Builders of packaging, printing and handling machines need a compact AC servo motor for axes that start, stop and reverse all day. It bolts to the machine by its flange, drives a pulley, pinion or coupling, and runs from an inverter in a cabinet. The inverter reads a two-pole resolver and a winding temperature sensor. Vertical axes have their own brakes. Touchable metal must be earthed.

It is a mid-priced product: cost matters, but after smooth running and life. The maker builds electric motors, 5,000 of this one a year. Its largest press gives 63 t, and final assembly is by hand.

| Target | Value |
|---|---|
| Continuous output, 40 °C air | 1.7 kW: 5.4 N m at 3000 rpm |
| Peak torque | 17 N m |
| Top speed, lightly loaded | 6000 rpm |
| Inverter | 400 V mains, 600 V DC link; 6 A continuous, 20 A peak |
| Rotor inertia | at most 4.0 kg cm² |
| Cogging | at most 0.1 N m peak to peak |
| Radial load, middle of shaft end | 800 N |
| Bearing life at that load, 3000 rpm | 20,000 h, no regreasing |
| Mounting | shaft height 63; spigot 110 j6; four 9 mm holes on a 130 mm circle |
| Shaft end | 24 k6 × 50, keyway 8 wide, M8 centre thread |
| Length with shaft | at most 260 mm |
| Width | at most 140 mm |
| Height above axis, with connectors | at most 120 mm |
| Mass | at most 11 kg |
| Protection | IP64 |
| Cable outlets | M23, 6-pin power and 12-position signal; each turns by hand through 240° or more |

---

**A slim rotor, but not too slim**

Inertia and length pull against each other, so I size the rotor first. Torque goes with diameter squared times length, inertia with the fourth power of diameter times length. A rotor 50 mm across in 62 mm of iron needs a shear stress in the gap of 5.6 / (2π × 0.0255² × 0.062) = 22 kPa, which the heat test has to confirm for a motor without a fan.

At 60 mm the iron shrinks to 43 mm, but the active part's inertia grows by 1.44, from about 2.6 to 3.7 kg cm². With about 1 for shaft, bearing rings and resolver, that breaks the limit of 4.0. At 40 mm the iron grows to 97 mm and the motor to 270 mm, which breaks the length limit. So it stays at 50 × 62. The core with the shaft inside it and the magnets bring about 1.2 kg cm² each, and I estimate 3.6 for the whole rotor.

**Smooth torque from nine teeth**

A distributed winding runs smoothly, but its crossing end turns cost length and are slow to lay. I wind each coil on its own tooth. Nine teeth with eight poles would cog less, but they pull the rotor to one side, which I don't want across a 0.5 mm running gap. Nine teeth with six poles balance.

Their price is cogging every 20°. I split the magnets into four rows at -7.5, -2.5, 2.5 and 7.5°, so the rows' cogging cancels. The voltage falls by the factor sin 30° / (4 sin 7.5°) = 0.96, which I accept. Two rotor sheets give all four steps, because the two front packs lie turned over. A small hole in each sheet tells the packs apart.

The inverter sets the turns. At 6000 rpm its 600 V link can make 600 / √2 = 424 V, so the motor may give at most 70 V per 1000 rpm. Drawing 5.4 N m from 6 A needs at least 54 V. I take 61 turns a tooth, three coils in series a phase, in star, and estimate 64 V with the magnets at 100 °C. That gives √3 × 64 / 104.7 = 1.06 N m/A, or 5.6 N m in the gap at 5.3 A. A straight line puts 17.5 A at 18.5 N m; with the iron's saturation I count on 17.

The flux in a tooth is then 0.91 mWb, and a 10 mm tooth carries 1.47 T. It alternates at 3 × 50 = 150 Hz, so the stator sheet is electrical steel M400-50A, 0.5 mm thick; the end sheets and both rotor sheets take the same strip. Plain carbon strip has about a third of the resistivity and three times the eddy loss. A stator sheet has about 1.3 m of cut edge: 1300 × 0.5 × 380 MPa = 250 kN, or 25 t of the 63 t press.

A phase has 183 turns of 0.183 m in 1.0 mm wire, so 34 m and 0.74 Ω. At 5.3 A and 130 °C that is 3 × 5.3² × 0.74 × 1.43 = 89 W, with about 20 W in the iron.

The magnets are neodymium arcs 4.65 mm thick, glued down and held by a 0.3 mm band of aramid fabric in epoxy. At 6000 rpm their 0.235 kg put 0.235 × 628² × 0.0224 / 2π = 330 N into the band, or 18 MPa. A steel sleeve would heat up under the passing slots.

**The iron is the frame**

A round stack in an aluminium tube would need a bored tube, a shrink fit and a joint in the heat's way out. I leave the tube out and show the iron to the air. The sheets are crosses, 126 mm across with arms 79 mm wide, so four M5 × 135 screws pass through the arms from the rear shield into the front shield. The hollows between the arms leave room for the flange bolts. The price is mass: 8,900 mm² × 62 mm × 7.7 g/cm³ = 4.2 kg, most of it in a yoke that carries only 0.5 T.

Four sheets at each end have a 108 mm bore instead of teeth. They form a seat 2 mm deep for 1.8 mm lips on the castings, so the stack needs no turning. Front shield, socket housing, rear shield, rear cover and bearing cover are die-cast in aluminium A380. At 5,000 a year I expect that to carry the dies, and only seats, joints and holes are machined.

An 80 mm slotted spring pin runs through the whole stack. It presses on the bare edge of every sheet and reaches 7 mm into both neighbouring castings, so it clocks and earths them. A short pin does the same for the rear shield.

**Bearings, and a rotor that goes in last**

The 800 N act 40 mm in front of the front bearing's middle, and the bearings stand 119 mm apart. The front one carries 800 × 159 / 119 = 1,070 N. A 6206, at 19.5 kN, lasts (19.5 / 1.07)³ = 6,050 million turns, or 33,600 h at 3000 rpm. The C45 shaft is weakest in the 23.4 mm relief beside its shoulder: 20 N m of bending and 17 N m of torque make 20 MPa there.

The front bearing is fixed, so the shaft end keeps its place as the motor warms. A screwed cover clamps its outer ring, and a circlip holds the inner one. The rear 6204 slides against a 130 N wave spring. The rotor, 50 mm across, passes the front shield's 55 mm shoulder, so it goes in from the front after the stator is closed and impregnated.

A separate shaft seal would add length and friction. A 0.25 mm gap in the bearing cover and the bearing's own FKM lips close the shaft. O-rings close the rear cover and the socket feet, resin closes the stack, and sealant the rear shield's joint.

**Leads that can be reached**

A moulded ring behind the coils holds six copper links, a star link and three terminals, all soldered from the rear. Each phase lead keeps a loop of at least 40 mm, so its end can be drawn out of the socket and crimped. The resolver and the temperature sensor have plugs under the rear cover, so the resolver comes off with no lead cut.

Assembly runs: stack, pin, liners, insulators, coils, wedges, ring and links; then the front shield and socket housing, and the resin dip. The power socket, rear shield, tie screws and signal socket follow, then the balanced rotor and bearing cover. Last comes the resolver. A key brings it near its zero, its stator is turned the last 5° at most with direct current holding the shaft, and three clamps fix it before the cover closes.

**Against the brief**

- Continuous output: to be tested. Iron loss takes 0.06 N m of the 5.6, which leaves 0.14 for bearings and seals. The slot liners are PET film, good for about 130 °C, and that limits the winding. Its temperature at 109 W of loss isn't worked out yet; if it comes out higher, the liners must be polyimide.
- Peak torque: to be tested; 17 N m at 17.5 A is an estimate.
- Top speed: 384 V needed of 424 when warm, but about 419 with cold magnets, which give some 9% more; to be tested. If that is too tight, the coils need fewer turns.
- Inverter current: 5.3 and 17.5 A by estimate; to be tested.
- Inertia: 3.6 kg cm² by estimate; to be tested.
- Cogging: to be tested. Scatter between magnets will decide it.
- Radial load: met. Even if the relief's notch trebles the 20 MPa, C45 bears about 200 in reversed bending.
- Bearing life: fatigue met at 33,600 h of 20,000 asked; the grease's life is to be tested.
- Mounting and shaft end: met in size, with the axis 63 mm from the sides, spigot 110, four 9 mm holes on 130, and 24 × 50 with an 8 mm keyway and M8. The front shield's drawing must still call for j6.
- Length: met, 235 mm of at most 260, or 244 with the signal outlet turned to the rear.
- Width: met, 126 mm of 140.
- Height above axis: met, 106 mm of 120.
- Mass: about 10 kg by estimate; to be weighed.
- IP64: to be tested. The stack relies on its resin.
- Outlets: met one at a time, 270° each. The swivels stand only 40 mm apart, so one elbow must sometimes be turned aside for the other. That stays open: the buyer must be asked, or the sockets moved apart.
- Earthing: a continuous path by design; its resistance is to be tested, at the covers and outlets too.
- Cost: not costed; dies, magnets and connectors must be priced before release.

design.py (build123d, millimetres) builds the pieces and their assembly, and ends with product, the parts list, where each made piece names the folder of its shop programs. Its other words: bodies: what moves as one, the first standing still; joins: how the copies of a body hold; joints: a tree, each at 0 in the pose drawn; after: joints that move first; holds_by: the pair that keeps a setting, or hand, or load; flexible: thin and springy; cables: drawn only; order: each copy with the way it comes from, and how far; show: about six seconds of the product at work; in_place: wound, tied or threaded where it sits; yearly: how many are made in a year; spec: the ratings, loads, sizes and flows of such a product; drives: what moves each axis. Part 1 of 2:

FILE: design.py
"""AC servo motor, shaft height 63: 1.7 kW at 3000 rpm, six poles, resolver, keyway, no brake.

Round pieces are drawn about Z, which points to the rear, with Y up. A station is a distance behind the flange face.
"""
from functools import cache
from math import cos, lcm, radians, sin, sqrt, tan

from build123d import *


# Body: a cross with round corners
HALF = 63
EAR = 39.5  # half the width of an arm
EAR_R = 4
HOLLOW_R = 10
FRONT_L, STACK_L, HOUSING_L, REAR_L, COVER_L = 40.5, 66, 30, 34, 10.5
STACK_AT = FRONT_L
HOUSING_AT = STACK_AT + STACK_L
REAR_AT = HOUSING_AT + HOUSING_L
COVER_AT = REAR_AT + REAR_L

# Die castings
STOCK = 0.5  # on machined faces
DRAFT_OUT, DRAFT_IN = 1, 2
ROOM_TOP, ROOM_SIDE, ROOM_FILLET = 58.5, 33.5, 2.5  # an arm's inside
BOSS_REACH, POCKET_REACH = 4.5, 9.5  # the metal inboard of a screw, and of a screw whose head lies in a pocket
CAST_FILLET, BAY_FILLET = 0.8, 2.2
LEAD_DEPTH = 12  # cored from each end of a long hole
RIB_T = 2.5  # at the core's mouth, from where the draft thickens it
LEAD_IN = 0.5
SEAM = 0.5  # the broken edge of a casting beside its joint
REGISTER_D, REAR_REGISTER_D, REGISTER_H = 108, 112, 1.8
REGISTER_PLAY = 0.04

# Screws along the body: tie screws as a pinwheel, cover screws and dowels in the corners between them
SCREW_SIDE, SCREW_OUT = 31.5, 55.5
TIE_SPOTS = [(-SCREW_SIDE, SCREW_OUT), (-SCREW_OUT, -SCREW_SIDE), (SCREW_SIDE, -SCREW_OUT), (SCREW_OUT, SCREW_SIDE)]
COVER_SPOTS = [(-SCREW_OUT, SCREW_SIDE), (SCREW_OUT, -SCREW_SIDE)]
DOWEL_SPOT, GUSSET = (-34, -57.5), 7.5  # in a gusset of its corner
TIE_L, TIE_SEAT, COVER_SCREW_L, COVER_SEAT = 135, 26.5, 16, 7
HEAD_ROOM, HEAD_ROOM_R = 6.8, 5.3  # open pockets round the heads
# Slotted spring pins to ISO 13337, pressed to their height: a long one through the stack, a short one into the rear shield
DOWEL_D, DOWEL_WALL, DOWEL_SLIT, DOWEL_GRIP = 5, 0.5, 0.6, 0.04
EARTH_PIN_L, DOWEL_L, DOWEL_OUT, DOWEL_CORE_D = 80, 12, 5, 3.2
CLEAR = {3: 3.4, 4: 4.5, 5: 5.5}
PITCH = {3: 0.5, 4: 0.7, 5: 0.8, 8: 1.25}
HOLE_CHAMFER = 0.3
# Tapped and plain holes as (size, depth, drill, drilled depth)
TIE_TAP = (5, 16, 4.2, 16)  # through, into a cored hole
COVER_TAP = (5, 11, 4.2, 13.5)
BEARING_TAP = (4, 10.5, 3.3, 12.5)
EARTH_TAP = (4, 8, 3.3, 8)  # through
CLAMP_TAP = (3, 8.5, 2.5, 10)
SHAFT_TAP = (8, 19, 6.8, 25)
FOOT_TAP = (3, 6.2, 2.5, 7)  # blind, because they lie outside the O-ring
DOWEL_HOLE = (DOWEL_D, 8, DOWEL_D, 8.5)

FLANGE_T, FLANGE_CORNERS, FLANGE_R, FLANGE_EDGE_R = 10, 155, 5, 1.5
FLANGE_PARTING = 6
FLANGE_POCKET, FLANGE_POCKET_AT = (21, 6), 56  # one each side of a bolt hole
SPIGOT_D, SPIGOT_H, SPIGOT_BORE = 110, 3.5, 102
SPIGOT_RELIEF = (3, 3.5)  # wide and deep
BOLT_CIRCLE, BOLT_D, BOLT_ROOM_R = 130, 9, 7.5

# Front shield's inside and the fixed bearing
FRONT_ROOM_R, FRONT_WEB = 51.5, (5.5, 9.5)
FRONT_BEARING = (30, 62, 16)  # 6206
FRONT_BEARING_AT = 7
FRONT_HUB_R, FRONT_HUB_END, FRONT_SHOULDER_D, FRONT_RIB_END = 35, 26, 55, 21
CAP_D, CAP_T, CAP_AT, CAP_CIRCLE, CAP_GAP, CAP_PLAY, CAP_SCREW_L = 88, 4, 5, 74, 0.25, 0.06, 12
CAP_SINK, CAP_HEAD_D, CAP_CLIP_ROOM = 0.2, 8.96, 0.5  # the heads lie under the cover's face and that behind the shaft's shoulder, so that a hub of any size seats
# The cover stands this far off its seat, and 0.18 with a bearing 0.12 narrow and both turned lengths 0.05 off.
# Its screws (0.8 N m) spring it on the outer ring with 3.4 kN, which keeps the ring from creeping and shuts the way round it.
CAP_NIP = 0.4
CAP_STOCK = 0.8  # on the pilot's end, by which the lathe first holds it
SEAT_PLAY = 0.01  # H7 bore and k5 journal, each at the middle of its field

# Socket housing and rear shield
HOUSING_ROOM_R = 52.5
EARTH_SPOT, EARTH_BOSS_R, EARTH_SEAT, EARTH_SCREW_L, LUG_T, WASHER_T = (27, 52.5), 5.5, 8, 8, 0.8, 0.5
EARTH_FACE_D = 8.5  # milled bright and kept free of resin
BAND_L, BAND_STEP = 2.5, 0.2  # the narrow band at the front of each of the two
PAD_TOP, PAD_W = 63.3, 30
POWER_SPOT, SIGNAL_SPOT = (-10, 16), (16, 17)  # across, and behind the casting's front face
POWER_HOLE_D, POWER_HOLE_FLOOR, SIGNAL_HOLE_D, SIGNAL_HOLE_FLOOR = 18, 53, 16, 32
FOOT_BOSS_R, FOOT_BOSS_AT = 2.9, 57.7  # under the feet's screws
REAR_ROOM_R, REAR_WALL, REAR_WEB = 55, 4.5, (4, 8)
REAR_BEARING = (20, 47, 14)  # 6204
REAR_BEARING_AT = 127
REAR_HUB_R, REAR_SHOULDER_D, SPRING_ROOM = 28, 38, 2
CUP_D, CUP_WALL = 84, 3.5  # the resolver's room and the cover's pilot
RESOLVER_HUB_R, RESOLVER_HUB_END, CLAMP_RIB_W, HEEL_REST_R = 29.5, 22, 6, 34.5
WINDOW = (10.5, 7.5, 2)  # in the web, for the sensor's socket: wide, high and its corners

# Rear cover
COVER_INSET, COVER_EDGE_R, COVER_WALL = 0.4, 2, 3
CROWN_H, CROWN_R, COVER_ROOM_R = 4, 580, 53.5  # the back is a flat dome
PILOT_L, PILOT_WALL, PILOT_PLAY = 6, 4, 0.08
COVER_RING = (80, 2)  # O-ring
GROOVE_D, GROOVE_W, GROOVE_AT = 80.8, 2.7, 1.5

# Stator: nine teeth
SHEET = 0.5
END_SHEETS = 4  # the stack is made up to within 0.25 of its length by the number of sheets
IRON_AT = STACK_AT + END_SHEETS * SHEET
IRON_L = STACK_L - 2 * END_SHEETS * SHEET
SHEETS = round(IRON_L / SHEET)
TEETH, BORE_D, TOOTH_W = 9, 51, 10
SLOT_TOP, SLOT_FLOOR, SLOT_MOUTH, SLOT_R = 27, 45.5, 3, 1
LINER_T, LINER_OUT, LINER_GAP = 0.25, 3, 3.8  # the cuff gives 3 mm of creepage from wire to iron
WEDGE_T, WEDGE_W, WEDGE_TONGUE, WEDGE_OUT = 1, 7.4, 2.8, 8
WEDGE_L = IRON_L + 2 * WEDGE_OUT
RIM_R, RIM_T, RIM_H, RIM_TAPER, LIP_R, LIP_T, LIP_H, LIP_ANGLE = 47.2, 2, 13, 0.2, 25.8, 1.15, 12, 14
WIRE_D, WIRE_OD, WIRE_PITCH = 1, 1.06, 1.1  # copper, over the enamel, turn to turn
FIRST_ROW, COIL_LEAD = 28.6, 15
SLIT_DEPTH, NOTCH_W, NOTCH_DEPTH = 3, 3, 2  # in the rim: slits that hold the wire's ends for the winder, and a notch that clocks the connection ring
LAYER_ENDS = (15, 0, 14, 2, 13, 5)  # the rows where the wire starts, climbs to the next layer and ends; they leave room for the needle
FIRST_LAYER = TOOTH_W / 2 + LINER_T + WIRE_PITCH / 2
COIL_AT = IRON_AT - LINER_OUT + LINER_T + 0.05  # the first layer's bends lie on the saddles
COIL_L = IRON_L + 2 * (IRON_AT - COIL_AT)
SENSOR_D, SENSOR_L, SENSOR_ROW, SENSOR_COIL = 3.6, 32, 11.5, 1  # over both its sleeves; it nests between two turns

# Connection ring behind the coils, with a channel for each link and a mast for the sensor's socket
CARRIER_AT = IRON_AT + IRON_L + RIM_H
CARRIER_BORE, CARRIER_SKIRT, CARRIER_LIFT, CARRIER_T, CARRIER_PLAY = 62, 2, 1, 1.5, 0.1
CARRIER_FLOOR = CARRIER_LIFT + CARRIER_T
CARRIER_SEAT_R = RIM_R + RIM_T - RIM_TAPER + CARRIER_PLAY
CARRIER_R = CARRIER_SEAT_R + CARRIER_T
CHANNEL_PLAY, CHANNEL_H, CHANNEL_WALL, FUNNEL = 0.2, 3, 1, (2.6, 1.4)
LINK_W, LINK_T, LINK_HOLE, LINK_EYE = 2, 1.2, 1.3, 3.8  # each eye holds its wire on 4 mm2 of solder
TERMINAL_D, TERMINAL_L, TERMINAL_BORE = 3, 7, 1.8
MAST_R, MAST_ANGLE, MAST_H, MAST_WALL, MAST_DRAFT = 35, 128, 31, 1.3, 0.5
# The coils of U, V and W, from the socket to the star point. They follow each other clockwise as seen from the drive end, and so the shaft turns (IEC 60034-8).
PHASES = [(1, 7, 4), (8, 5, 2), (0, 6, 3)]

# Keyed and latched plugs of the inner leads, 2 mm pitch
CONTACT_PITCH, JACK_RIM, JACK_T, JACK_L, JACK_WALL, JACK_DEPTH, JACK_TAIL, GRIP_L = 2, 1.2, 4.6, 9, 0.7, 6, (4.4, 3.2, 4), 3
RESOLVER_POLES, SENSOR_POLES = 6, 2

# Rotor: six poles
POLES, CORE_D, MAGNET_T, MAGNET_W, MAGNET_ROWS, NOSE_H = 6, 40, 4.7, 18, 4, 1
MAGNET_D = CORE_D + 2 * MAGNET_T
PACK = SHEETS // MAGNET_ROWS  # the sheets under one row of magnets
MAGNET_GLUE, MAGNET_SIDE_PLAY, MAGNET_END_PLAY, MAGNET_CHAMFER = 0.05, 0.2, 0.3, 0.3  # a pack may be 0.25 short and a magnet 0.05 long
MAGNET_L = PACK * SHEET - MAGNET_END_PLAY
# Nine slots and six poles cog every 20 degrees. The rows are stepped through that angle, so that their cogging cancels.
COG_ANGLE = 360 / lcm(TEETH, POLES)
ROW_ANGLES = [(row - (MAGNET_ROWS - 1) / 2) * COG_ANGLE / MAGNET_ROWS for row in range(MAGNET_ROWS)]
MARK_D = 1.5
BAND_T, RING_T = 0.3, 2.5
CORE_SEAT_D, RING_GRIP, CORE_PLAY = 28, 0.04, 0.04
TONGUE_W, TONGUE_DEPTH = 4, 1.3

# Shaft end to DIN 748: 24 k6 x 50, keyway DIN 6885 A 8 x 7 x 40, centre hole DIN 332 M8
SHAFT_D, SHAFT_OUT, SHAFT_CHAMFER = 24, 50, 1
KEY_W, KEY_L, KEY_DEPTH, KEY_FROM_END = 8, 40, 4, 5
KEY_ANGLE = 20
COLLAR_D, NECK_D, STUB_COLLAR_D, STUB_D = 36, 25, 17, 12
STUB_PLAY, STUB_PITCH, THREAD_L, THREAD_RELIEF = 0.02, 1, 9.5, (10.4, 2.5)
CLIP_GROOVE_D, CLIP_T, GROOVE_TOOL = 28.6, 1.5, 1.6  # DIN 471
RELIEF_DEPTH, SMALL_CHAMFER = 0.3, 0.3
CENTRE_D = 4

# Resolver of size 21 and its clamps
RESOLVER_AT, RESOLVER_D, RESOLVER_L, RESOLVER_PILOT_L, RESOLVER_CAP_D = 146, 52.4, 26, 16, 46
RESOLVER_ROTOR_AT, RESOLVER_ROTOR_D, RESOLVER_ROTOR_L, RESOLVER_ROTOR_BORE, RESOLVER_GAP = 148, 32, 22, 12.7, 0.3
NUT_AT, NUT_H, NUT_AF = RESOLVER_ROTOR_AT + RESOLVER_ROTOR_L, 6, 18
SHAFT_END = NUT_AT + NUT_H + 1.5
CLAMP_T, CLAMP_W, CLAMP_CORNER_R, CLAMP_TOE, CLAMP_HEEL, CLAMP_CIRCLE, CLAMP_SCREW_L = 2.5, 11, 2, 7, 6.5, 61, 12
CLAMP_AT = RESOLVER_AT + RESOLVER_PILOT_L
CLAMP_H = CLAMP_AT - REAR_AT - RESOLVER_HUB_END
CLAMP_START = 30
CLAMP_SPRING = (8, 3.2, 0.5)  # disc spring, 0.7 high when free
STUB_KEY, STUB_KEY_L, STUB_KEY_DEPTH, STUB_KEY_AT = 3, 12, 1.8, 151  # DIN 6885 A

# Angled sockets, M23 x 1, on feet with four M3 screws on a circle of 32
FOOT_W, FOOT_T, FOOT_H, FOOT_CIRCLE, FOOT_BORE, FOOT_SCREW_L = 28, 4.5, 12, 32, 18, 10
FOOT_RING, MOUTH_RING, INSERT_RING = (20, 1.5), (21, 1.5), (17, 1.5)
LUG_ANGLE, LUG_HALF, LUG_TOP = 28, 8, 15.5
NOSE_ANGLE, NOSE_HALF = -10, 37  # the nose and the lug leave a swivel of 270 degrees
BARREL_Z, BARREL_R, NECK_R, BACK_R, BARREL_L, MOUTH, MOUTH_BORE = 29, 13, 12.5, 13.6, 23, 40, 19.8
INSERT_BACK, INSERT_SHOULDER, INSERT_FACE, PIN_BACK, PIN_TIP = 17, 29, 31.5, 12, 36
PLUG_D, PLUG_END, CREST_FALL = 23, 34.7, 2
POWER_PIN_D, SIGNAL_PIN_D = 2, 1
POWER_LEAD_D, SIGNAL_LEAD_D, SENSOR_LEAD_D, LEAD_SPREAD = 2.2, 0.9, 1.5, 0.75  # in the neck the leads lie closer than their pins
TIE_WRAP_W, TIE_WRAP_T = 2.5, 0.8
POWER_BUNDLE, SIGNAL_BUNDLE = (0, 5, 1, 2), (2, 7, 3, 4, 5, 0, 1, 6)  # the pins' leads, in their order round the tie
POWER_AIM, SIGNAL_AIM = 180, 284  # the way each mouth points, seen from above

LABEL_T = 0.1


def polar(r, angle):
    return r * cos(radians(angle)), r * sin(radians(angle))


def ring_of(diameter, count, start=0):
    return [polar(diameter / 2, start + 360 * i / count) for i in range(count)]


def lean(depth, angle=DRAFT_IN):
    return depth * tan(radians(angle))


BOLT_SPOTS = ring_of(BOLT_CIRCLE, 4, 45)
CAP_SPOTS = ring_of(CAP_CIRCLE, 4, 45)
CLAMP_SPOTS = ring_of(CLAMP_CIRCLE, 3, CLAMP_START)
FOOT_SPOTS = ring_of(FOOT_CIRCLE, 4, 45)
MAST = Rot(Z=MAST_ANGLE - 90) * Pos(Y=MAST_R)
POWER_PINS = [(0, 0), *ring_of(11.4, 5, 90)]  # earth, V, W, two idle brake pins, U
SIGNAL_HOLES = [*ring_of(13, 9, 110), *ring_of(5.4, 3, 90)]
SIGNAL_PINS = [SIGNAL_HOLES[i] for i in (0, 1, 5, 6, 7, 9, 10, 11)]


# Sketches that several pieces share

def section(points):
    """A half section through the axis, from (radius, z); a third number rounds that corner."""
    with BuildSketch(Plane.XZ) as sketch:
        Polygon(*[point[:2] for point in points], align=None)
        for r, z, blend in (point for point in points if len(point) == 3):
            fillet(sketch.vertices().sort_by_distance((r, z))[0], blend)
    return sketch.sketch


def cross(z=0, inset=0, bolt_room=False):
    """The body's outline."""
    half, ear = HALF - inset, EAR - inset
    with BuildSketch(Plane.XY.offset(z)) as sketch:
        Rectangle(2 * half, 2 * ear)
        Rectangle(2 * ear, 2 * half)
        fillet(sketch.vertices().filter_by(lambda v: max(abs(v.X), abs(v.Y)) > half - 1), EAR_R - inset)
        fillet(sketch.vertices().filter_by(lambda v: max(abs(v.X), abs(v.Y)) < ear + 1), BOLT_ROOM_R if bolt_room else HOLLOW_R + inset)
        if bolt_room:
            with Locations(*BOLT_SPOTS):
                Circle(BOLT_ROOM_R, mode=Mode.SUBTRACT)
            fillet(sketch.vertices().filter_by(lambda v: abs(min(abs(v.X), abs(v.Y)) - ear) < 0.01 and max(abs(v.X), abs(v.Y)) < SCREW_OUT), EAR_R)
    return sketch.sketch


def room(z, radius, screws, pockets=()):
    """A casting's inside: a circle and four arms, which give way to the bosses in the corners."""
    side, out, narrow = SCREW_SIDE - BOSS_REACH, SCREW_OUT - BOSS_REACH, SCREW_SIDE - POCKET_REACH
    with BuildSketch(Plane.XY.offset(z)) as sketch:
        Circle(radius)
        for turn in (0, 90, 180, 270):
            for hand in (-1, 1):
                corner = Vector(hand * SCREW_SIDE, SCREW_OUT).rotate(Axis.Z, turn)
                spot = (round(corner.X, 1), round(corner.Y, 1))
                if spot in pockets:
                    flank = [(narrow, 0), (narrow, ROOM_TOP)]
                elif spot in screws:
                    flank = [(ROOM_SIDE, 0), (ROOM_SIDE, out), (side, out), (side, ROOM_TOP)]
                elif spot == (-SCREW_SIDE, -SCREW_OUT):
                    flank = [(ROOM_SIDE, 0), (ROOM_SIDE, ROOM_TOP - GUSSET), (ROOM_SIDE - GUSSET, ROOM_TOP)]
                else:
                    flank = [(ROOM_SIDE, 0), (ROOM_SIDE, ROOM_TOP)]
                Polygon(*[(hand * x, y) for x, y in [(0, 0), *flank, (0, ROOM_TOP)][::hand]], align=None, rotation=turn)
        fillet(sketch.vertices(), ROOM_FILLET)
    return sketch.sketch


def rib_cross(top=True):
    """A rib along the middle of each arm."""
    with BuildSketch() as sketch:
        Rectangle(2 * HALF, RIB_T)
        Rectangle(RIB_T, 2 * HALF, align=(Align.CENTER, Align.CENTER if top else Align.MAX))
    return sketch.sketch


def bays(outline, hub, ribs):
    """What a hub and its ribs leave of a room."""
    z = outline.faces()[0].center().Z
    with BuildSketch(Plane.XY.offset(z)) as sketch:
        add(Pos(Z=-z) * outline)
        Circle(hub, mode=Mode.SUBTRACT)
        add(ribs, mode=Mode.SUBTRACT)
        offset(amount=-BAY_FILLET)
        offset(amount=BAY_FILLET)
    return sketch.sketch


def core(outline, floor, blend=CAST_FILLET):
    """The room that the die's steel leaves, from an outline to a floor: drafted, and rounded at its end."""
    mouth, cores = outline.faces()[0].center().Z, []
    for face in outline.faces():
        with BuildPart() as steel:
            extrude(face, floor - mouth, dir=(0, 0, 1))
            draft(steel.faces().filter_by(Axis.Z, reverse=True), Plane.XY.offset(mouth), DRAFT_IN if floor > mouth else -DRAFT_IN)
            if blend:
                fillet(steel.edges().group_by(Axis.Z)[-1 if floor > mouth else 0], blend)
        cores.append(steel.part)
    return cores


def cored(spots, d, mouth, end):
    """Holes that pins of the die leave; d is their size at the narrow end, and short pins have more draft."""
    depth = abs(mouth - end)
    pin = section([(0, end), (d / 2, end), (d / 2 + lean(depth, 4 if depth < 10 else 3 if depth < 20 else DRAFT_IN), mouth), (0, mouth)])
    with BuildPart() as pins:
        with Locations(*spots):
            add(revolve(pin, mode=Mode.PRIVATE))
    return pins.part


def head_pockets(z, spots):
    """Corners cut away round screw heads."""
    size = 30
    with BuildSketch(Plane.XY.offset(z)) as sketch:
        with Locations(*[tuple(v + (size / 2 - HEAD_ROOM) * v / abs(v) for v in spot) for spot in spots]):
            RectangleRounded(size, size, HEAD_ROOM_R)
    return sketch.sketch


def sectors(z, inner, outer, half_angle, angles):
    """Parts of a ring."""
    with BuildSketch(Plane.XY.offset(z)) as sketch:
        for angle in angles:
            Polygon((0, 0), polar(2 * outer, angle - half_angle), polar(2 * outer, angle + half_angle), align=None)
        Circle(outer, mode=Mode.INTERSECT)
        Circle(inner, mode=Mode.SUBTRACT)
    return sketch.sketch


def register(z, inner, diameter):
    """Four centring lips between the arms, as cast."""
    return sectors(z, inner + 0.2, diameter / 2 + STOCK + 0.2, 4, (45, 135, 225, 315))


def drilled(size, depth, drill, drilled_depth):
    """A tapped or plain blind hole below z = 0, with its chamfer and the drill's point."""
    with BuildPart() as hole:
        step = [(size / 2, -depth), (drill / 2, -depth)] if drill < size else []
        revolve(section([(0, 0), (size / 2 + HOLE_CHAMFER, 0), (size / 2, -HOLE_CHAMFER), *step, (drill / 2, -drilled_depth), (0, -drilled_depth - lean(drill / 2, 20))]))
    return hole.part


def faced(z, way, diameter):
    """What the lathe takes off a joint face and round its centring lips; way is +1 if the face looks to the rear."""
    r, top = (diameter - REGISTER_PLAY) / 2, z + way * REGISTER_H
    return [(r - LEAD_IN, top), (r, top - way * LEAD_IN), (r, z), (80, z), (80, top)]


def pad_plane(spot):
    return Plane((spot[0], PAD_TOP, spot[1]), x_dir=(1, 0, 0), z_dir=(0, 1, 0))


def pad(z, spot):
    """The socket's pad at the parting line, as cast."""
    with BuildSketch(Plane.XY.offset(z)) as sketch:
        with Locations((spot[0], PAD_TOP + 2 * STOCK - 0.1)):
            Rectangle(PAD_W, 3.5, align=(Align.CENTER, Align.MAX))
    return sketch.sketch


def foot_bosses(spot, mouth, end):
    """Two beads under a pad, in which the foot's screw holes end."""
    bead = section([(0, mouth), (FOOT_BOSS_R, mouth), (FOOT_BOSS_R + lean(abs(end - mouth), DRAFT_OUT), end), (0, end)])
    with BuildPart() as beads:
        with Locations(*[(spot[0] + x, FOOT_BOSS_AT) for x, _ in FOOT_SPOTS[:2]]):
            add(revolve(bead, mode=Mode.PRIVATE))
    return beads.part


# Castings

FRONT_SHOULDER = FRONT_BEARING_AT + FRONT_BEARING[2]
FRONT_BORE_R = (FRONT_BEARING[1] + SEAT_PLAY) / 2
FLANGE_CUT = [(SPIGOT_D / 2 - LEAD_IN, -SPIGOT_H), (SPIGOT_D / 2, LEAD_IN - SPIGOT_H), (SPIGOT_D / 2, 0), (80, 0), (80, -SPIGOT_H)]
FRONT_BORE_CUT = [(CAP_D / 2 + 2, CAP_AT), (FRONT_BORE_R + LEAD_IN, CAP_AT), (FRONT_BORE_R, CAP_AT + LEAD_IN), (FRONT_BORE_R, FRONT_SHOULDER), (FRONT_SHOULDER_D / 2, FRONT_SHOULDER), (FRONT_SHOULDER_D / 2, FRONT_HUB_END + 1)]


@cache
def cast_front_shield():
    end, floor = FRONT_L + STOCK, FRONT_WEB[1]
    with BuildPart() as shield:
        with BuildSketch(Plane.XY.offset(FLANGE_PARTING), mode=Mode.PRIVATE) as flange:
            Rectangle(2 * HALF, 2 * HALF)
            Rectangle(FLANGE_CORNERS, FLANGE_CORNERS, rotation=45, mode=Mode.INTERSECT)
            fillet(flange.vertices(), FLANGE_R)
        extrude(flange.sketch, FLANGE_T - FLANGE_PARTING, taper=DRAFT_OUT)
        extrude(flange.sketch, -FLANGE_PARTING - STOCK, taper=2 * DRAFT_OUT)
        fillet(shield.edges().group_by(Axis.Z)[-1], FLANGE_EDGE_R)
        chamfer(shield.edges().group_by(Axis.Z)[0], 1)
        back = shield.faces().sort_by(Axis.Z)[-1]
        body = extrude(cross(FLANGE_PARTING, bolt_room=True), end - FLANGE_PARTING, taper=DRAFT_OUT)
        # The body blends into the flange's corners
        with BuildPart() as blend:
            add(body)
            Cylinder(FLANGE_CORNERS / 2, FLANGE_T, align=(Align.CENTER, Align.CENTER, Align.MIN))
            fillet(blend.faces().filter_by(Plane.XY).sort_by(Axis.Z)[1].inner_wires()[0].edges(), CAST_FILLET)
            extrude(back, 2 * CAST_FILLET, taper=45, mode=Mode.INTERSECT)
        chamfer(shield.edges().group_by(Axis.Z)[-1], STOCK + SEAM)
        # Hub with four ribs and four screw bosses
        inside = room(end, FRONT_ROOM_R, TIE_SPOTS)
        with BuildSketch(mode=Mode.PRIVATE) as ribs:
            add(rib_cross())
            with Locations(*CAP_SPOTS):
                Circle(3.5)
        add(core(inside, FRONT_RIB_END, 0), mode=Mode.SUBTRACT)
        add(core(bays(inside, FRONT_HUB_R, ribs.sketch), floor), mode=Mode.SUBTRACT)
        revolve(section([(0, FRONT_RIB_END), (FRONT_HUB_R + lean(end - FRONT_RIB_END), FRONT_RIB_END), (FRONT_HUB_R + lean(end - FRONT_HUB_END), FRONT_HUB_END, CAST_FILLET), (0, FRONT_HUB_END)]))
        # The heavy corners are cored from both sides
        add(cored(TIE_SPOTS, 2.6, end, end - 8), mode=Mode.SUBTRACT)
        add(cored(TIE_SPOTS, 6, -STOCK, FRONT_L - TIE_TAP[1]), mode=Mode.SUBTRACT)
        add(cored([DOWEL_SPOT], DOWEL_CORE_D, end, end - DOWEL_HOLE[1]), mode=Mode.SUBTRACT)
        add(cored([DOWEL_SPOT], 4.5, -STOCK, FRONT_L - DOWEL_HOLE[3] - 4), mode=Mode.SUBTRACT)
        with BuildSketch(Plane.XY.offset(-STOCK), mode=Mode.PRIVATE) as pockets:
            with PolarLocations(0, 4):
                with Locations((FLANGE_POCKET_AT, EAR - 2), (FLANGE_POCKET_AT, 2 - EAR)):
                    SlotOverall(*FLANGE_POCKET, rotation=90)
        add(core(pockets.sketch, FRONT_WEB[0]), mode=Mode.SUBTRACT)
        for mouth in (-STOCK, FLANGE_T):
            add(cored(BOLT_SPOTS, BOLT_D - 1.6, mouth, FLANGE_PARTING), mode=Mode.SUBTRACT)
        extrude(register(end, FRONT_ROOM_R, REGISTER_D), REGISTER_H - STOCK, taper=5)
        # Spigot with its relief, and the recess for the bearing cover
        spigot = SPIGOT_D / 2 + STOCK
        revolve(section([(0, -STOCK), (0, -SPIGOT_H), (spigot - 0.2, -SPIGOT_H), (spigot, -STOCK)]))
        revolve(section([(spigot, -STOCK), (spigot + 0.2, SPIGOT_RELIEF[1], CAST_FILLET), (spigot + SPIGOT_RELIEF[0] - 0.3, SPIGOT_RELIEF[1], CAST_FILLET), (spigot + SPIGOT_RELIEF[0], -STOCK)]), mode=Mode.SUBTRACT)
        seat = CAP_AT - STOCK
        revolve(section([(0, -SPIGOT_H), (SPIGOT_BORE / 2, -SPIGOT_H), (SPIGOT_BORE / 2 - 0.6, FRONT_WEB[0], 1.5), (CAP_D / 2 + 1.5, FRONT_WEB[0], CAST_FILLET), (CAP_D / 2 + 0.5, seat), (0, seat)]), mode=Mode.SUBTRACT)
        bore, neck = FRONT_BORE_R - 0.3, FRONT_SHOULDER_D / 2 - STOCK
        revolve(section([(0, seat), (bore, seat), (bore - 0.5, FRONT_SHOULDER - STOCK, CAST_FILLET), (neck, FRONT_SHOULDER - STOCK), (neck - 0.2, FRONT_HUB_END), (0, FRONT_HUB_END)]), mode=Mode.SUBTRACT)
    return shield.part


def make_front_shield():
    with BuildPart() as shield:
        add(cast_front_shield())
        for cut in (FLANGE_CUT, faced(FRONT_L, 1, REGISTER_D), [(0, 0), (CAP_D / 2 + 2, 0), *FRONT_BORE_CUT, (0, FRONT_HUB_END + 1)]):
            revolve(section(cut), mode=Mode.SUBTRACT)
        with Locations(*BOLT_SPOTS):
            Hole(BOLT_D / 2)
        with Locations(Plane.XY.offset(FRONT_L)):
            with Locations(*TIE_SPOTS):
                add(drilled(*TIE_TAP), mode=Mode.SUBTRACT)
            with Locations(DOWEL_SPOT):
                add(drilled(*DOWEL_HOLE), mode=Mode.SUBTRACT)
        with Locations(*[(*spot, CAP_AT) for spot in CAP_SPOTS]):
            add(drilled(*BEARING_TAP), rotation=(180, 0, 0), mode=Mode.SUBTRACT)
    return shield.part


CAP_PILOT_R, CAP_PILOT_L = (FRONT_BEARING[1] - CAP_PLAY) / 2, FRONT_BEARING_AT - CAP_AT + CAP_NIP
CAP_BORE_R = FRONT_BEARING[0] / 2 + CAP_GAP
CAP_RIM_CUT = [(CAP_D / 2 - LEAD_IN, -CAP_T), (CAP_D / 2, LEAD_IN - CAP_T), (CAP_D / 2, STOCK + 0.1)]
CAP_CUT = [(FRONT_SHOULDER_D / 2 - 1, CAP_PILOT_L), (CAP_PILOT_R - SMALL_CHAMFER, CAP_PILOT_L), (CAP_PILOT_R, CAP_PILOT_L - SMALL_CHAMFER), (CAP_PILOT_R, 0), (CAP_D / 2 + 1, 0)]


@cache
def cast_bearing_cover():
    """Clamps the fixed bearing's outer ring and closes on the shaft with a narrow gap."""
    pilot, inner, bore, rim = CAP_PILOT_R + STOCK, FRONT_SHOULDER_D / 2, CAP_BORE_R - STOCK, CAP_D / 2 + STOCK
    with BuildPart() as cover:
        revolve(section([(bore, -CAP_CLIP_ROOM), (bore + 0.2, -CAP_T), (rim - 0.15, -CAP_T), (rim, STOCK), (pilot + 0.1, STOCK, STOCK), (pilot - 0.1, CAP_PILOT_L + CAP_STOCK), (inner, CAP_PILOT_L + CAP_STOCK),
                         (inner - 0.3, -CAP_CLIP_ROOM, CAST_FILLET)]))
    return cover.part


def make_bearing_cover():
    with BuildPart() as cover:
        add(cast_bearing_cover())
        revolve(section([*CAP_CUT, (CAP_D / 2 + 1, 5), (CAP_CUT[0][0], 5)]), mode=Mode.SUBTRACT)
        revolve(section([*CAP_RIM_CUT, (CAP_D, CAP_RIM_CUT[-1][1]), (CAP_D, -CAP_T)]), mode=Mode.SUBTRACT)
        Hole(CAP_BORE_R)
        with Locations(Pos(Z=-CAP_T) * Rot(X=180)):
            with Locations(*CAP_SPOTS):
                CounterSinkHole(CLEAR[4] / 2, CAP_HEAD_D / 2 + CAP_SINK, counter_sink_angle=90)
    return cover.part


@cache
def cast_socket_housing():
    end = HOUSING_L + STOCK
    with BuildPart() as housing:
        extrude(cross(end), BAND_L - end, taper=DRAFT_OUT)
        extrude(cross(BAND_L, lean(end - BAND_L, DRAFT_OUT) + BAND_STEP), -BAND_L - STOCK, taper=DRAFT_OUT)
        chamfer(housing.edges().group_by(Axis.Z)[0], STOCK + SEAM)
        extrude(pad(end, POWER_SPOT), POWER_SPOT[1] - FOOT_W / 2 - 0.5 - end, taper=DRAFT_OUT)
        add(core(room(end, HOUSING_ROOM_R, TIE_SPOTS), -STOCK, 0), mode=Mode.SUBTRACT)
        add(foot_bosses(POWER_SPOT, end, -STOCK))
        extrude(register(-STOCK, HOUSING_ROOM_R - lean(end + STOCK), REGISTER_D), STOCK - REGISTER_H, taper=5)
        extrude(register(end, HOUSING_ROOM_R, REAR_REGISTER_D), REGISTER_H - STOCK, taper=5)
        with BuildSketch(Plane.XY.offset(-STOCK)):
            with Locations((EARTH_SPOT[0] - EARTH_BOSS_R, EARTH_SPOT[1] - EARTH_BOSS_R)):
                RectangleRounded(14.5, 13, 3, align=Align.MIN)
        extrude(amount=EARTH_SEAT, taper=2 * DRAFT_IN)
        with BuildSketch(Plane.XY.offset(EARTH_SEAT - STOCK)):
            with Locations(EARTH_SPOT):
                Circle(EARTH_FACE_D / 2)
        extrude(amount=2 * STOCK, taper=2 * DRAFT_IN)
        for mouth, way in ((-STOCK, 1), (end, -1)):
            add(cored(TIE_SPOTS, 3.6, mouth, mouth + way * LEAD_DEPTH), mode=Mode.SUBTRACT)
            add(cored([DOWEL_SPOT], DOWEL_CORE_D, mouth, mouth + way * LEAD_DEPTH), mode=Mode.SUBTRACT)
    return housing.part


def make_socket_housing():
    with BuildPart() as housing:
        add(cast_socket_housing())
        for cut in (faced(0, -1, REGISTER_D), faced(HOUSING_L, 1, REAR_REGISTER_D)):
            revolve(section(cut), mode=Mode.SUBTRACT)
        with Locations(*TIE_SPOTS):
            Hole(CLEAR[5] / 2)
        with Locations(DOWEL_SPOT):
            Hole(DOWEL_D / 2)
        for z, turn in ((0, 180), (HOUSING_L, 0)):
            with Locations((*DOWEL_SPOT, z)):
                add(drilled(*DOWEL_HOLE), rotation=(turn, 0, 0), mode=Mode.SUBTRACT)
        with Locations((*EARTH_SPOT, EARTH_SEAT)):
            Cylinder(EARTH_FACE_D / 2, 2 * STOCK, align=(Align.CENTER, Align.CENTER, Align.MIN), mode=Mode.SUBTRACT)
            add(drilled(*EARTH_TAP), mode=Mode.SUBTRACT)
        with Locations(pad_plane(POWER_SPOT)):
            Box(2 * PAD_W, 2 * PAD_W, 2, align=(Align.CENTER, Align.CENTER, Align.MIN), mode=Mode.SUBTRACT)
            CounterSinkHole(POWER_HOLE_D / 2, POWER_HOLE_D / 2 + LEAD_IN, depth=PAD_TOP - POWER_HOLE_FLOOR, counter_sink_angle=90)
            with Locations(*FOOT_SPOTS):
                add(drilled(*FOOT_TAP), mode=Mode.SUBTRACT)
    return housing.part


REAR_HUB_START = REAR_BEARING_AT - REAR_AT
SPRING_SEAT = REAR_HUB_START + REAR_BEARING[2] + SPRING_ROOM
RESOLVER_SEAT = RESOLVER_AT - REAR_AT
REAR_BORE_R, RESOLVER_BORE_R = (REAR_BEARING[1] + SEAT_PLAY) / 2, RESOLVER_D / 2 + 0.02
REAR_REGISTER_CUT = [(REAR_REGISTER_D / 2 + LEAD_IN, 0), (REAR_REGISTER_D / 2, LEAD_IN), (REAR_REGISTER_D / 2, REGISTER_H + 0.4), (REAR_ROOM_R - 2, REGISTER_H + 0.4)]
REAR_BORE_CUT = [(REAR_BORE_R + LEAD_IN, REAR_HUB_START), (REAR_BORE_R, REAR_HUB_START + LEAD_IN), (REAR_BORE_R, SPRING_SEAT), (REAR_SHOULDER_D / 2 - 1, SPRING_SEAT)]
CUP_CUT = [(CUP_D / 2 + 0.6, REAR_L), (CUP_D / 2, REAR_L - 1.2), (CUP_D / 2, REAR_L - PILOT_L - 0.5), (CUP_D / 2 - 2, REAR_L - PILOT_L - 0.5)]
RESOLVER_CUT = [(RESOLVER_BORE_R + LEAD_IN, RESOLVER_HUB_END), (RESOLVER_BORE_R, RESOLVER_HUB_END - LEAD_IN), (RESOLVER_BORE_R, RESOLVER_SEAT), (REAR_SHOULDER_D / 2 - 1, RESOLVER_SEAT)]


@cache
def cast_rear_shield():
    end, floor = REAR_L + STOCK, REAR_L - REAR_WALL
    bosses, cup, wall = [*TIE_SPOTS, *COVER_SPOTS], CUP_D / 2 - 0.3, CUP_D / 2 + CUP_WALL - lean(floor)
    with BuildPart() as shield:
        extrude(cross(BAND_L), end - BAND_L, taper=DRAFT_OUT)
        chamfer(shield.edges().group_by(Axis.Z)[-1], STOCK + SEAM)
        extrude(cross(BAND_L, BAND_STEP), -BAND_L - STOCK, taper=DRAFT_OUT)
        extrude(pad(BAND_L, SIGNAL_SPOT), SIGNAL_SPOT[1] + FOOT_W / 2 + 0.5 - BAND_L, taper=DRAFT_OUT)
        add(core(head_pockets(end, TIE_SPOTS), TIE_SEAT), mode=Mode.SUBTRACT)
        for mouth, way in ((-STOCK, 1), (TIE_SEAT, -1)):
            add(cored(TIE_SPOTS, 3.6, mouth, mouth + way * LEAD_DEPTH), mode=Mode.SUBTRACT)
        add(cored(COVER_SPOTS, 4.5, -STOCK, REAR_L - COVER_TAP[3] - 3), mode=Mode.SUBTRACT)
        add(cored(COVER_SPOTS, 2.6, end, end - 8), mode=Mode.SUBTRACT)
        add(cored([DOWEL_SPOT], DOWEL_CORE_D, -STOCK, LEAD_DEPTH - STOCK), mode=Mode.SUBTRACT)
        add(cored([DOWEL_SPOT], 4.5, end, LEAD_DEPTH + 3), mode=Mode.SUBTRACT)
        # A gallery round the cup, with three ribs, narrower beside the heads' pockets
        inside = room(-STOCK, REAR_ROOM_R, bosses)
        add(core(inside, REAR_WEB[1], 0), mode=Mode.SUBTRACT)
        add(core(bays(inside, wall, rib_cross(top=False)), TIE_SEAT - REAR_WALL), mode=Mode.SUBTRACT)
        add(core(bays(room(-STOCK, REAR_ROOM_R, COVER_SPOTS, TIE_SPOTS), wall, rib_cross(top=False)), floor), mode=Mode.SUBTRACT)
        add(foot_bosses(SIGNAL_SPOT, -STOCK, floor + 1))
        revolve(section([(0, REAR_WEB[1]), (wall, REAR_WEB[1]), (wall - 0.5, REAR_WEB[0], 2), (REAR_HUB_R + 0.5, REAR_WEB[0], 2), (REAR_HUB_R, REAR_HUB_START, CAST_FILLET), (0, REAR_HUB_START)]))
        # The cup from the rear: the resolver's hub, and three ribs with rests for the heels of its clamps
        with BuildSketch(Plane.XY.offset(end), mode=Mode.PRIVATE) as mouth:
            Circle(cup)
        with BuildSketch(mode=Mode.PRIVATE) as clamp_ribs:
            with PolarLocations(cup, 3, CLAMP_START):
                Rectangle(cup, CLAMP_RIB_W)
        add(core(mouth.sketch, RESOLVER_HUB_END, 0), mode=Mode.SUBTRACT)
        add(core(bays(mouth.sketch, RESOLVER_HUB_R, clamp_ribs.sketch), REAR_WEB[1]), mode=Mode.SUBTRACT)
        with BuildSketch(Plane.XY.offset(REAR_WEB[1])):
            with Locations(MAST):
                RectangleRounded(*WINDOW)
        extrude(amount=REAR_WEB[0] - REAR_WEB[1], taper=2.5 * DRAFT_IN, mode=Mode.SUBTRACT)
        with BuildSketch(Plane.XY.offset(RESOLVER_HUB_END)):
            with PolarLocations(HEEL_REST_R, 3, CLAMP_START):
                RectangleRounded(cup + 1.5 - HEEL_REST_R, CLAMP_RIB_W, 1, align=(Align.MIN, Align.CENTER))
        extrude(amount=CLAMP_H, taper=2 * DRAFT_IN)
        seat, neck, bore = RESOLVER_BORE_R - 0.3, REAR_SHOULDER_D / 2, REAR_BORE_R - 0.3
        revolve(section([(0, RESOLVER_HUB_END), (seat, RESOLVER_HUB_END), (seat - 0.4, RESOLVER_SEAT + STOCK, CAST_FILLET), (neck + 0.1, RESOLVER_SEAT + STOCK), (neck - 0.1, SPRING_SEAT - STOCK),
                         (bore - 0.45, SPRING_SEAT - STOCK, CAST_FILLET), (bore, REAR_HUB_START), (0, REAR_HUB_START)]), mode=Mode.SUBTRACT)
    return shield.part


def make_rear_shield():
    with BuildPart() as shield:
        add(cast_rear_shield())
        revolve(section([(REAR_ROOM_R - 2, -1), (80, -1), (80, 0), *REAR_REGISTER_CUT]), mode=Mode.SUBTRACT)
        revolve(section([(REAR_BORE_CUT[-1][0], REAR_HUB_START), *REAR_BORE_CUT]), mode=Mode.SUBTRACT)
        revolve(section([(CUP_CUT[-1][0], REAR_L + 1), (80, REAR_L + 1), (80, REAR_L), *CUP_CUT]), mode=Mode.SUBTRACT)
        revolve(section([(RESOLVER_CUT[-1][0], RESOLVER_HUB_END), *RESOLVER_CUT]), mode=Mode.SUBTRACT)
        with Locations(*TIE_SPOTS):
            Hole(CLEAR[5] / 2)
        with Locations(*[(*spot, REAR_L) for spot in COVER_SPOTS]):
            add(drilled(*COVER_TAP), mode=Mode.SUBTRACT)
        with Locations(*[(*spot, RESOLVER_HUB_END) for spot in CLAMP_SPOTS]):
            add(drilled(*CLAMP_TAP), mode=Mode.SUBTRACT)
        with Locations(DOWEL_SPOT):
            add(drilled(*DOWEL_HOLE), rotation=(180, 0, 0), mode=Mode.SUBTRACT)
        with Locations(pad_plane(SIGNAL_SPOT)):
            Box(2 * PAD_W, 2 * PAD_W, 2, align=(Align.CENTER, Align.CENTER, Align.MIN), mode=Mode.SUBTRACT)
            CounterSinkHole(SIGNAL_HOLE_D / 2, SIGNAL_HOLE_D / 2 + LEAD_IN, depth=PAD_TOP - SIGNAL_HOLE_FLOOR, counter_sink_angle=90)
            with Locations(*FOOT_SPOTS):
                add(drilled(*FOOT_TAP), mode=Mode.SUBTRACT)
    return shield.part


PILOT_R = (CUP_D - PILOT_PLAY) / 2
PILOT_CUT = [(PILOT_R - LEAD_IN, -PILOT_L), (PILOT_R, LEAD_IN - PILOT_L), (PILOT_R, 0), (80, 0), (80, -PILOT_L)]


@cache
def cast_rear_cover():
    inner, pilot = CUP_D / 2 - PILOT_WALL, PILOT_R + STOCK
    top, floor = COVER_L + CROWN_H, COVER_L - COVER_WALL + STOCK
    with BuildPart() as cover:
        extrude(cross(-STOCK, COVER_INSET), top + 1, taper=2 * DRAFT_OUT)
        with Locations((0, 0, top - CROWN_R)):
            Sphere(CROWN_R, rotation=(90, 0, 0), mode=Mode.INTERSECT)
        fillet(cover.faces().filter_by(GeomType.SPHERE).edges(), COVER_EDGE_R)
        add(core(head_pockets(top, COVER_SPOTS), COVER_SEAT), mode=Mode.SUBTRACT)
        add(cored(COVER_SPOTS, CLEAR[5], COVER_SEAT, -STOCK), mode=Mode.SUBTRACT)
        # Hollow behind the rim, and the pilot that carries the O-ring
        add(core(bays(room(-STOCK, COVER_ROOM_R, [], COVER_SPOTS), pilot + 0.1, rib_cross()), floor), mode=Mode.SUBTRACT)
        revolve(section([(0, -STOCK), (pilot + 0.1, -STOCK), (pilot - 0.2, -PILOT_L), (0, -PILOT_L)]))
        revolve(section([(0, -PILOT_L), (inner, -PILOT_L), (inner - 0.8, floor + 2, 2), (inner / 2, top - COVER_WALL - 0.3), (0, top - COVER_WALL - 0.3)]), mode=Mode.SUBTRACT)
    return cover.part


def make_rear_cover():
    with BuildPart() as cover:
        add(cast_rear_cover())
        revolve(section(PILOT_CUT), mode=Mode.SUBTRACT)
        near, far = -GROOVE_AT, -GROOVE_AT - GROOVE_W
        revolve(section([(GROOVE_D / 2, near), (CUP_D, near), (CUP_D, far), (GROOVE_D / 2, far)]), mode=Mode.SUBTRACT)
    return cover.part


# Stator

def slot_half(height):
    """Half the slot's width at that distance from the axis."""
    return (height * sin(radians(180 / TEETH)) - TOOTH_W / 2) / cos(radians(180 / TEETH))


SLOT = [(slot_half(SLOT_TOP), SLOT_TOP), (slot_half(SLOT_FLOOR), SLOT_FLOOR), (-slot_half(SLOT_FLOOR), SLOT_FLOOR), (-slot_half(SLOT_TOP), SLOT_TOP)]
TOOTH_ANGLES = [360 * i / TEETH for i in range(TEETH)]
SLOT_ANGLES = [angle + 180 / TEETH for angle in TOOTH_ANGLES]


def slot():
    with BuildSketch() as sketch:
        Polygon(*SLOT, align=None)
        fillet(sketch.vertices(), SLOT_R)
    return sketch.sketch


def lamination_blank():
    with BuildSketch() as sketch:
        add(cross())
        with Locations(*TIE_SPOTS):
            Circle(CLEAR[5] / 2, mode=Mode.SUBTRACT)
        with Locations(DOWEL_SPOT):
            Circle(DOWEL_D / 2, mode=Mode.SUBTRACT)
    return sketch.sketch


def make_stator_lamination():
    blank, opening = lamination_blank(), slot()
    with BuildPart() as lamination:
        with BuildSketch():
            add(blank)
            Circle(BORE_D / 2, mode=Mode.SUBTRACT)
            with PolarLocations(0, TEETH, SLOT_ANGLES[0]):
                add(opening, mode=Mode.SUBTRACT)
                Rectangle(SLOT_MOUTH, SLOT_TOP, align=(Align.CENTER, Align.MIN), mode=Mode.SUBTRACT)
        extrude(amount=SHEET)
    return lamination.part


def make_end_lamination():
    """Four at each end of the stack form the seat that centres the casting."""
    with BuildPart() as lamination:
        extrude(lamination_blank(), SHEET)
        Hole(REGISTER_D / 2)
    return lamination.part


def make_slot_liner():
    outside = slot()
    with BuildPart() as liner:
        with BuildSketch():
            add(outside)
            offset(amount=-LINER_T, mode=Mode.SUBTRACT)
            Rectangle(LINER_GAP, SLOT_TOP + 1, align=(Align.CENTER, Align.MIN), mode=Mode.SUBTRACT)
        extrude(amount=IRON_L + 2 * LINER_OUT)
    return liner.part


WEDGE_AT = SLOT_TOP + LINER_T
WEDGE_HALF = [(WEDGE_TONGUE / 2, BORE_D / 2 + 0.7), (WEDGE_TONGUE / 2, WEDGE_AT), (WEDGE_W / 2, WEDGE_AT), (WEDGE_W / 2, WEDGE_AT + WEDGE_T), (WEDGE_T / 2, WEDGE_AT + WEDGE_T), (WEDGE_T / 2, SLOT_FLOOR - LINER_T - 0.1)]
WEDGE = [*WEDGE_HALF, *[(-x, y) for x, y in reversed(WEDGE_HALF)]]


def make_slot_wedge():
    """Shuts the slot's mouth; its blade parts the two phases in the slot."""
    with BuildPart() as wedge:
        with BuildSketch():
            Polygon(*WEDGE, align=None)
        extrude(amount=WEDGE_L)
    return wedge.part


def make_end_insulator():
    """A rim with a saddle and a lip for each tooth, over which the wire turns."""
    with BuildPart() as insulator:
        revolve(section([(RIM_R, 0), (RIM_R + RIM_T, 0), (RIM_R + RIM_T - RIM_TAPER, RIM_H), (RIM_R + RIM_TAPER, RIM_H)]))
        extrude(sectors(0, LIP_R, LIP_R + LIP_T, LIP_ANGLE, [90 + a for a in TOOTH_ANGLES]), LIP_H, taper=0.6)
        for angle in TOOTH_ANGLES:
            with BuildSketch(Plane((0, 0, 0), x_dir=polar(1, angle), z_dir=polar(1, angle - 90)).offset(-LIP_R - 0.5)):
                Rectangle(TOOTH_W, LINER_OUT, align=(Align.CENTER, Align.MIN))
                with BuildLine():
                    top = CenterArc((0, LINER_OUT), TOOTH_W / 2, 0, 180)
                    Line(top @ 0, top @ 1)
                make_face()
            extrude(amount=LIP_R - RIM_R)
        with BuildSketch():
            with PolarLocations((LIP_R + RIM_R) / 2 + 0.4, TEETH, 90):
                Rectangle(RIM_R - LIP_R - 1.6, TOOTH_W - 2.6)
        extrude(amount=LINER_OUT + 3.2, taper=15, mode=Mode.SUBTRACT)
        with BuildSketch(Plane.XY.offset(RIM_H - SLIT_DEPTH)):
            with PolarLocations(0, TEETH):
                with Locations(*[(end.X, RIM_R + 0.5) for end in coil_ends(0)]):
                    Rectangle(WIRE_D, 2 * RIM_T + 1)
        extrude(amount=SLIT_DEPTH, taper=-3, mode=Mode.SUBTRACT)
        with BuildSketch(Plane.XY.offset(RIM_H - NOTCH_DEPTH)):
            with Locations((0, -RIM_R - RIM_T / 2)):
                Rectangle(NOTCH_W, 2 * RIM_T)
        extrude(amount=NOTCH_DEPTH, taper=-3, mode=Mode.SUBTRACT)
    return insulator.part


def coil_sides():
    """Where each straight of the wire lies, in the order of winding: 61 turns in five layers."""
    rows = [row for start, end in zip(LAYER_ENDS, LAYER_ENDS[1:]) for row in range(start, end, 1 if end > start else -1)] + [LAYER_ENDS[-1]]
    sides, layer = [], FIRST_LAYER
    for i, row in enumerate(rows):
        sides.append((-layer, FIRST_ROW + row * WIRE_PITCH))
        if 0 < i < len(rows) - 1 and rows[i - 1] == rows[i + 1]:
            layer += WIRE_PITCH
        sides.append((layer, FIRST_ROW + row * WIRE_PITCH))
    return sides

def coil_ends(coil):
    """Where a coil's start and finish stand."""
    sides = coil_sides()
    return [Vector(side).rotate(Axis.Z, TOOTH_ANGLES[coil]) for side in (sides[0], sides[-1])]


def make_coil():
    """Enamelled wire on one tooth; both ends come out at the rear."""
    sides = coil_sides()
    with BuildPart() as coil:
        with BuildLine() as wire:
            here = (*sides[0], COIL_L + COIL_LEAD)
            for i, (side, following) in enumerate(zip(sides, sides[1:])):
                z, way = (COIL_L, 1) if i % 2 else (0, -1)
                Line(here, (*side, z))
                here = (*following, z)
                TangentArc((*side, z), here, tangent=(0, 0, way))
            Line(here, (*sides[-1], COIL_L + COIL_LEAD))
        with BuildSketch(Plane((*sides[0], COIL_L + COIL_LEAD))):
            Circle(WIRE_OD / 2)
        sweep(path=wire.wire())
    return coil.part


LINKED = [coil for phase in PHASES for coil in phase[:-1]]  # from the finish of each, a link leads to the next coil of its phase
STAR_ENDS = [coil_ends(coil)[1] for coil in sorted(phase[-1] for phase in PHASES)]
TERMINAL_SPOTS = [coil_ends(phase[0])[0] for phase in PHASES]
SENSOR_SPOT = Vector(FIRST_LAYER + 4 * WIRE_PITCH + sqrt((WIRE_OD + SENSOR_D) ** 2 - WIRE_PITCH ** 2) / 2, FIRST_ROW + SENSOR_ROW * WIRE_PITCH).rotate(Axis.Z, TOOTH_ANGLES[SENSOR_COIL])


def link_line():
    """From the first coil's finish outward to the start of the third tooth back: such arcs lie side by side and never cross."""
    finish, start = coil_ends(0)[1], coil_ends(-len(PHASES))[0]
    return [finish, (finish.normalized() + start.normalized()).normalized() * (finish.length + start.length) / 2, start]


def track(points, eyes, play=0):
    with BuildSketch() as sketch:
        SlotArc(Edge.make_three_point_arc(*points), LINK_W + play)
        with Locations(*eyes):
            Circle((LINK_EYE + play) / 2)
    return sketch.sketch


def make_link(points, eyes):
    """Copper strip; the coils' ends stand through its eyes and are soldered."""
    with BuildPart() as link:
        extrude(track(points, eyes), LINK_T, dir=(0, 0, 1))
        with Locations(*eyes):
            Hole(LINK_HOLE / 2)
    return link.part


def make_phase_link():
    return make_link(link_line(), link_line()[::2])


def make_star_link():
    return make_link(STAR_ENDS, STAR_ENDS)


def channels(wall):
    """Where the links and the three terminals lie."""
    play = CHANNEL_PLAY + 2 * wall
    phase, star = track(link_line(), link_line()[::2], play), track(STAR_ENDS, STAR_ENDS, play)
    with BuildSketch() as sketch:
        with Locations(*[Rot(Z=TOOTH_ANGLES[coil]) for coil in LINKED]):
            add(phase)
        add(star)
        with Locations(*TERMINAL_SPOTS):
            Circle((TERMINAL_D + CARRIER_PLAY) / 2 + wall)
    return sketch.sketch


def make_connection_ring():
    """Sits on the rear insulator's rim. It keeps the links apart, takes the leads' pull, and carries the sensor's socket through the rear shield's web."""
    bore, seat = CARRIER_BORE / 2, CARRIER_SEAT_R
    lanes, banks = channels(0), channels(CHANNEL_WALL)
    with BuildPart() as ring:
        revolve(section([(bore, CARRIER_FLOOR), (bore + 0.1, CARRIER_LIFT), (RIM_R + 0.3, CARRIER_LIFT, 0.5), (RIM_R + 0.4, 0), (seat, 0), (seat + 0.3, -CARRIER_SKIRT),
                         (CARRIER_R - 0.1, -CARRIER_SKIRT), (CARRIER_R, CARRIER_FLOOR)]))
        with BuildSketch():
            with Locations((0, -RIM_R - 0.5)):
                Rectangle(NOTCH_W - CARRIER_PLAY, RIM_T + 0.2, align=(Align.CENTER, Align.MAX))
        extrude(amount=0.3 - NOTCH_DEPTH, taper=3)
        with BuildSketch(Plane.XY.offset(CARRIER_FLOOR)):
            add(banks)
            with Locations(SENSOR_SPOT):
                Circle(SENSOR_D / 2 + CARRIER_PLAY + CHANNEL_WALL)
            offset(amount=CHANNEL_WALL)
            offset(amount=-CHANNEL_WALL)
            add(lanes, mode=Mode.SUBTRACT)
        extrude(amount=CHANNEL_H)
        # The mast is a channel that is open outward
        slope = lean(MAST_H, MAST_DRAFT)
        with BuildSketch(Plane.XY.offset(CARRIER_FLOOR)):
            with Locations(MAST * Pos(Y=JACK_TAIL[1] / 2 + slope)):
                Rectangle(JACK_TAIL[0] + 2 * (MAST_WALL + slope), JACK_TAIL[1] + MAST_WALL + 2 * slope, align=(Align.CENTER, Align.MAX))
                Rectangle(JACK_TAIL[0] + CARRIER_PLAY - 2 * slope, JACK_TAIL[1], align=(Align.CENTER, Align.MAX), mode=Mode.SUBTRACT)
        extrude(amount=MAST_H, taper=MAST_DRAFT)
        # Funnels find the coils' ends
        with Locations(*[end + Vector(Z=CARRIER_LIFT) for coil in range(TEETH) for end in coil_ends(coil)]):
            Cone(FUNNEL[0] / 2, FUNNEL[1] / 2, CARRIER_T, align=(Align.CENTER, Align.CENTER, Align.MIN), mode=Mode.SUBTRACT)
        with Locations(SENSOR_SPOT):
            Hole(SENSOR_D / 2 + CARRIER_PLAY)
    return ring.part


# Rotor

FRONT_JOURNAL_D, REAR_JOURNAL_D = FRONT_BEARING[0] + SEAT_PLAY, REAR_BEARING[0] + SEAT_PLAY
CORE_FROM, CORE_TO = IRON_AT - RING_T, IRON_AT + IRON_L + RING_T + 1.5
THREAD_FROM = SHAFT_END - THREAD_L - THREAD_RELIEF[1]
# Steps as (diameter, from, to)
SHAFT_STEPS = [(SHAFT_D + SEAT_PLAY, -SHAFT_OUT, 0), (FRONT_JOURNAL_D, 0, FRONT_SHOULDER), (COLLAR_D, FRONT_SHOULDER, CORE_FROM), (CORE_SEAT_D, CORE_FROM, CORE_TO),
               (NECK_D, CORE_TO, REAR_BEARING_AT), (REAR_JOURNAL_D, REAR_BEARING_AT, REAR_BEARING_AT + REAR_BEARING[2] + 1),
               (STUB_COLLAR_D, REAR_BEARING_AT + REAR_BEARING[2] + 1, RESOLVER_ROTOR_AT), (RESOLVER_ROTOR_BORE - STUB_PLAY, RESOLVER_ROTOR_AT, THREAD_FROM),
               (STUB_D - STUB_PLAY, THREAD_FROM, SHAFT_END)]
# Grooves as (diameter, from, width): grinding reliefs, the circlip's groove and the thread's relief
SHAFT_GROOVES = [(SHAFT_D - 2 * RELIEF_DEPTH, -GROOVE_TOOL, GROOVE_TOOL), (CLIP_GROOVE_D, FRONT_BEARING_AT - GROOVE_TOOL + 0.05, GROOVE_TOOL),
                 (FRONT_BEARING[0] - 2 * RELIEF_DEPTH, FRONT_SHOULDER - GROOVE_TOOL, GROOVE_TOOL), (REAR_BEARING[0] - 2 * RELIEF_DEPTH, REAR_BEARING_AT, GROOVE_TOOL),
                 (RESOLVER_ROTOR_BORE - 2 * RELIEF_DEPTH, RESOLVER_ROTOR_AT, GROOVE_TOOL), (THREAD_RELIEF[0], THREAD_FROM, THREAD_RELIEF[1])]
TONGUE_FROM = IRON_AT - TONGUE_W / 2  # the keyway for the laminations runs out to the rear


def shaft_outline():
    """The steps with a chamfer on each outer corner, as (radius, z)."""
    points = []
    for i, (d, start, end) in enumerate(SHAFT_STEPS):
        first, last = i == 0, i == len(SHAFT_STEPS) - 1
        size = SHAFT_CHAMFER if first or last else SMALL_CHAMFER if end == THREAD_FROM else LEAD_IN
        points += [(d / 2 - size, start), (d / 2, start + size)] if first or SHAFT_STEPS[i - 1][0] < d else [(d / 2, start)]
        points += [(d / 2, end - size), (d / 2 - size, end)] if last or SHAFT_STEPS[i + 1][0] < d else [(d / 2, end)]
    return points


def stub_key():
    """The floor of the key that clocks the resolver's rotor to the magnets."""
    with BuildSketch(Plane.XZ.offset(STUB_KEY_DEPTH - RESOLVER_ROTOR_BORE / 2)) as sketch:
        with Locations((0, STUB_KEY_AT + STUB_KEY_L / 2)):
            SlotOverall(STUB_KEY_L, STUB_KEY, rotation=90)
    return sketch.sketch


def make_shaft():
    with BuildPart() as shaft:
        revolve(section([(0, -SHAFT_OUT), *shaft_outline(), (0, SHAFT_END)]))
        for d, start, width in SHAFT_GROOVES:
            revolve(section([(d / 2, start), (COLLAR_D, start), (COLLAR_D, start + width), (d / 2, start + width)]), mode=Mode.SUBTRACT)
        with BuildSketch(Plane.XZ.offset(KEY_DEPTH - SHAFT_D / 2)):
            with Locations((0, KEY_FROM_END + KEY_L / 2 - SHAFT_OUT)):
                SlotOverall(KEY_L, KEY_W, rotation=90)
        extrude(amount=-KEY_DEPTH - 1, mode=Mode.SUBTRACT)
        with BuildSketch(Plane.XZ.offset(TONGUE_DEPTH + 0.1 - CORE_SEAT_D / 2)):
            with Locations((0, (TONGUE_FROM + CORE_TO + TONGUE_W) / 2)):
                SlotOverall(CORE_TO + TONGUE_W - TONGUE_FROM, TONGUE_W, rotation=90)
        extrude(amount=-TONGUE_DEPTH - 0.1, mode=Mode.SUBTRACT)
        extrude(stub_key(), STUB_KEY, dir=(0, 1, 0), mode=Mode.SUBTRACT)
        with Locations((0, 0, -SHAFT_OUT)):
            add(drilled(*SHAFT_TAP), rotation=(180, 0, 0), mode=Mode.SUBTRACT)
        for z, way, d in ((-SHAFT_OUT, 1, 3 * CENTRE_D), (SHAFT_END, -1, CENTRE_D)):
            revolve(section([(0, z), (d / 2, z), (0, z + way * d / 2 / tan(radians(30)))]), mode=Mode.SUBTRACT)
    return shaft.part


def make_stepped_lamination(step, marked_pole):
    """Noses space the magnets, a step off the tongue that carries the torque into the shaft. Turned over, the sheet steps the other way; a hole tells the four packs apart."""
    with BuildPart() as lamination:
        with BuildSketch():
            Circle(CORE_D / 2 + NOSE_H)
            with PolarLocations(CORE_D / 2 + NOSE_H, POLES, 90 + step):
                Rectangle(2 * MAGNET_T, MAGNET_W + MAGNET_SIDE_PLAY, mode=Mode.SUBTRACT)
            Circle(CORE_D / 2)
            Circle((CORE_SEAT_D + CORE_PLAY) / 2, mode=Mode.SUBTRACT)
            with Locations((0, CORE_SEAT_D / 2)):
                Rectangle(TONGUE_W - CORE_PLAY, 2 * TONGUE_DEPTH)
            with Locations(polar((CORE_D + CORE_SEAT_D) / 4, 90 + step + 360 * marked_pole / POLES)):
                Circle(MARK_D / 2, mode=Mode.SUBTRACT)
        extrude(amount=SHEET)
    return lamination.part
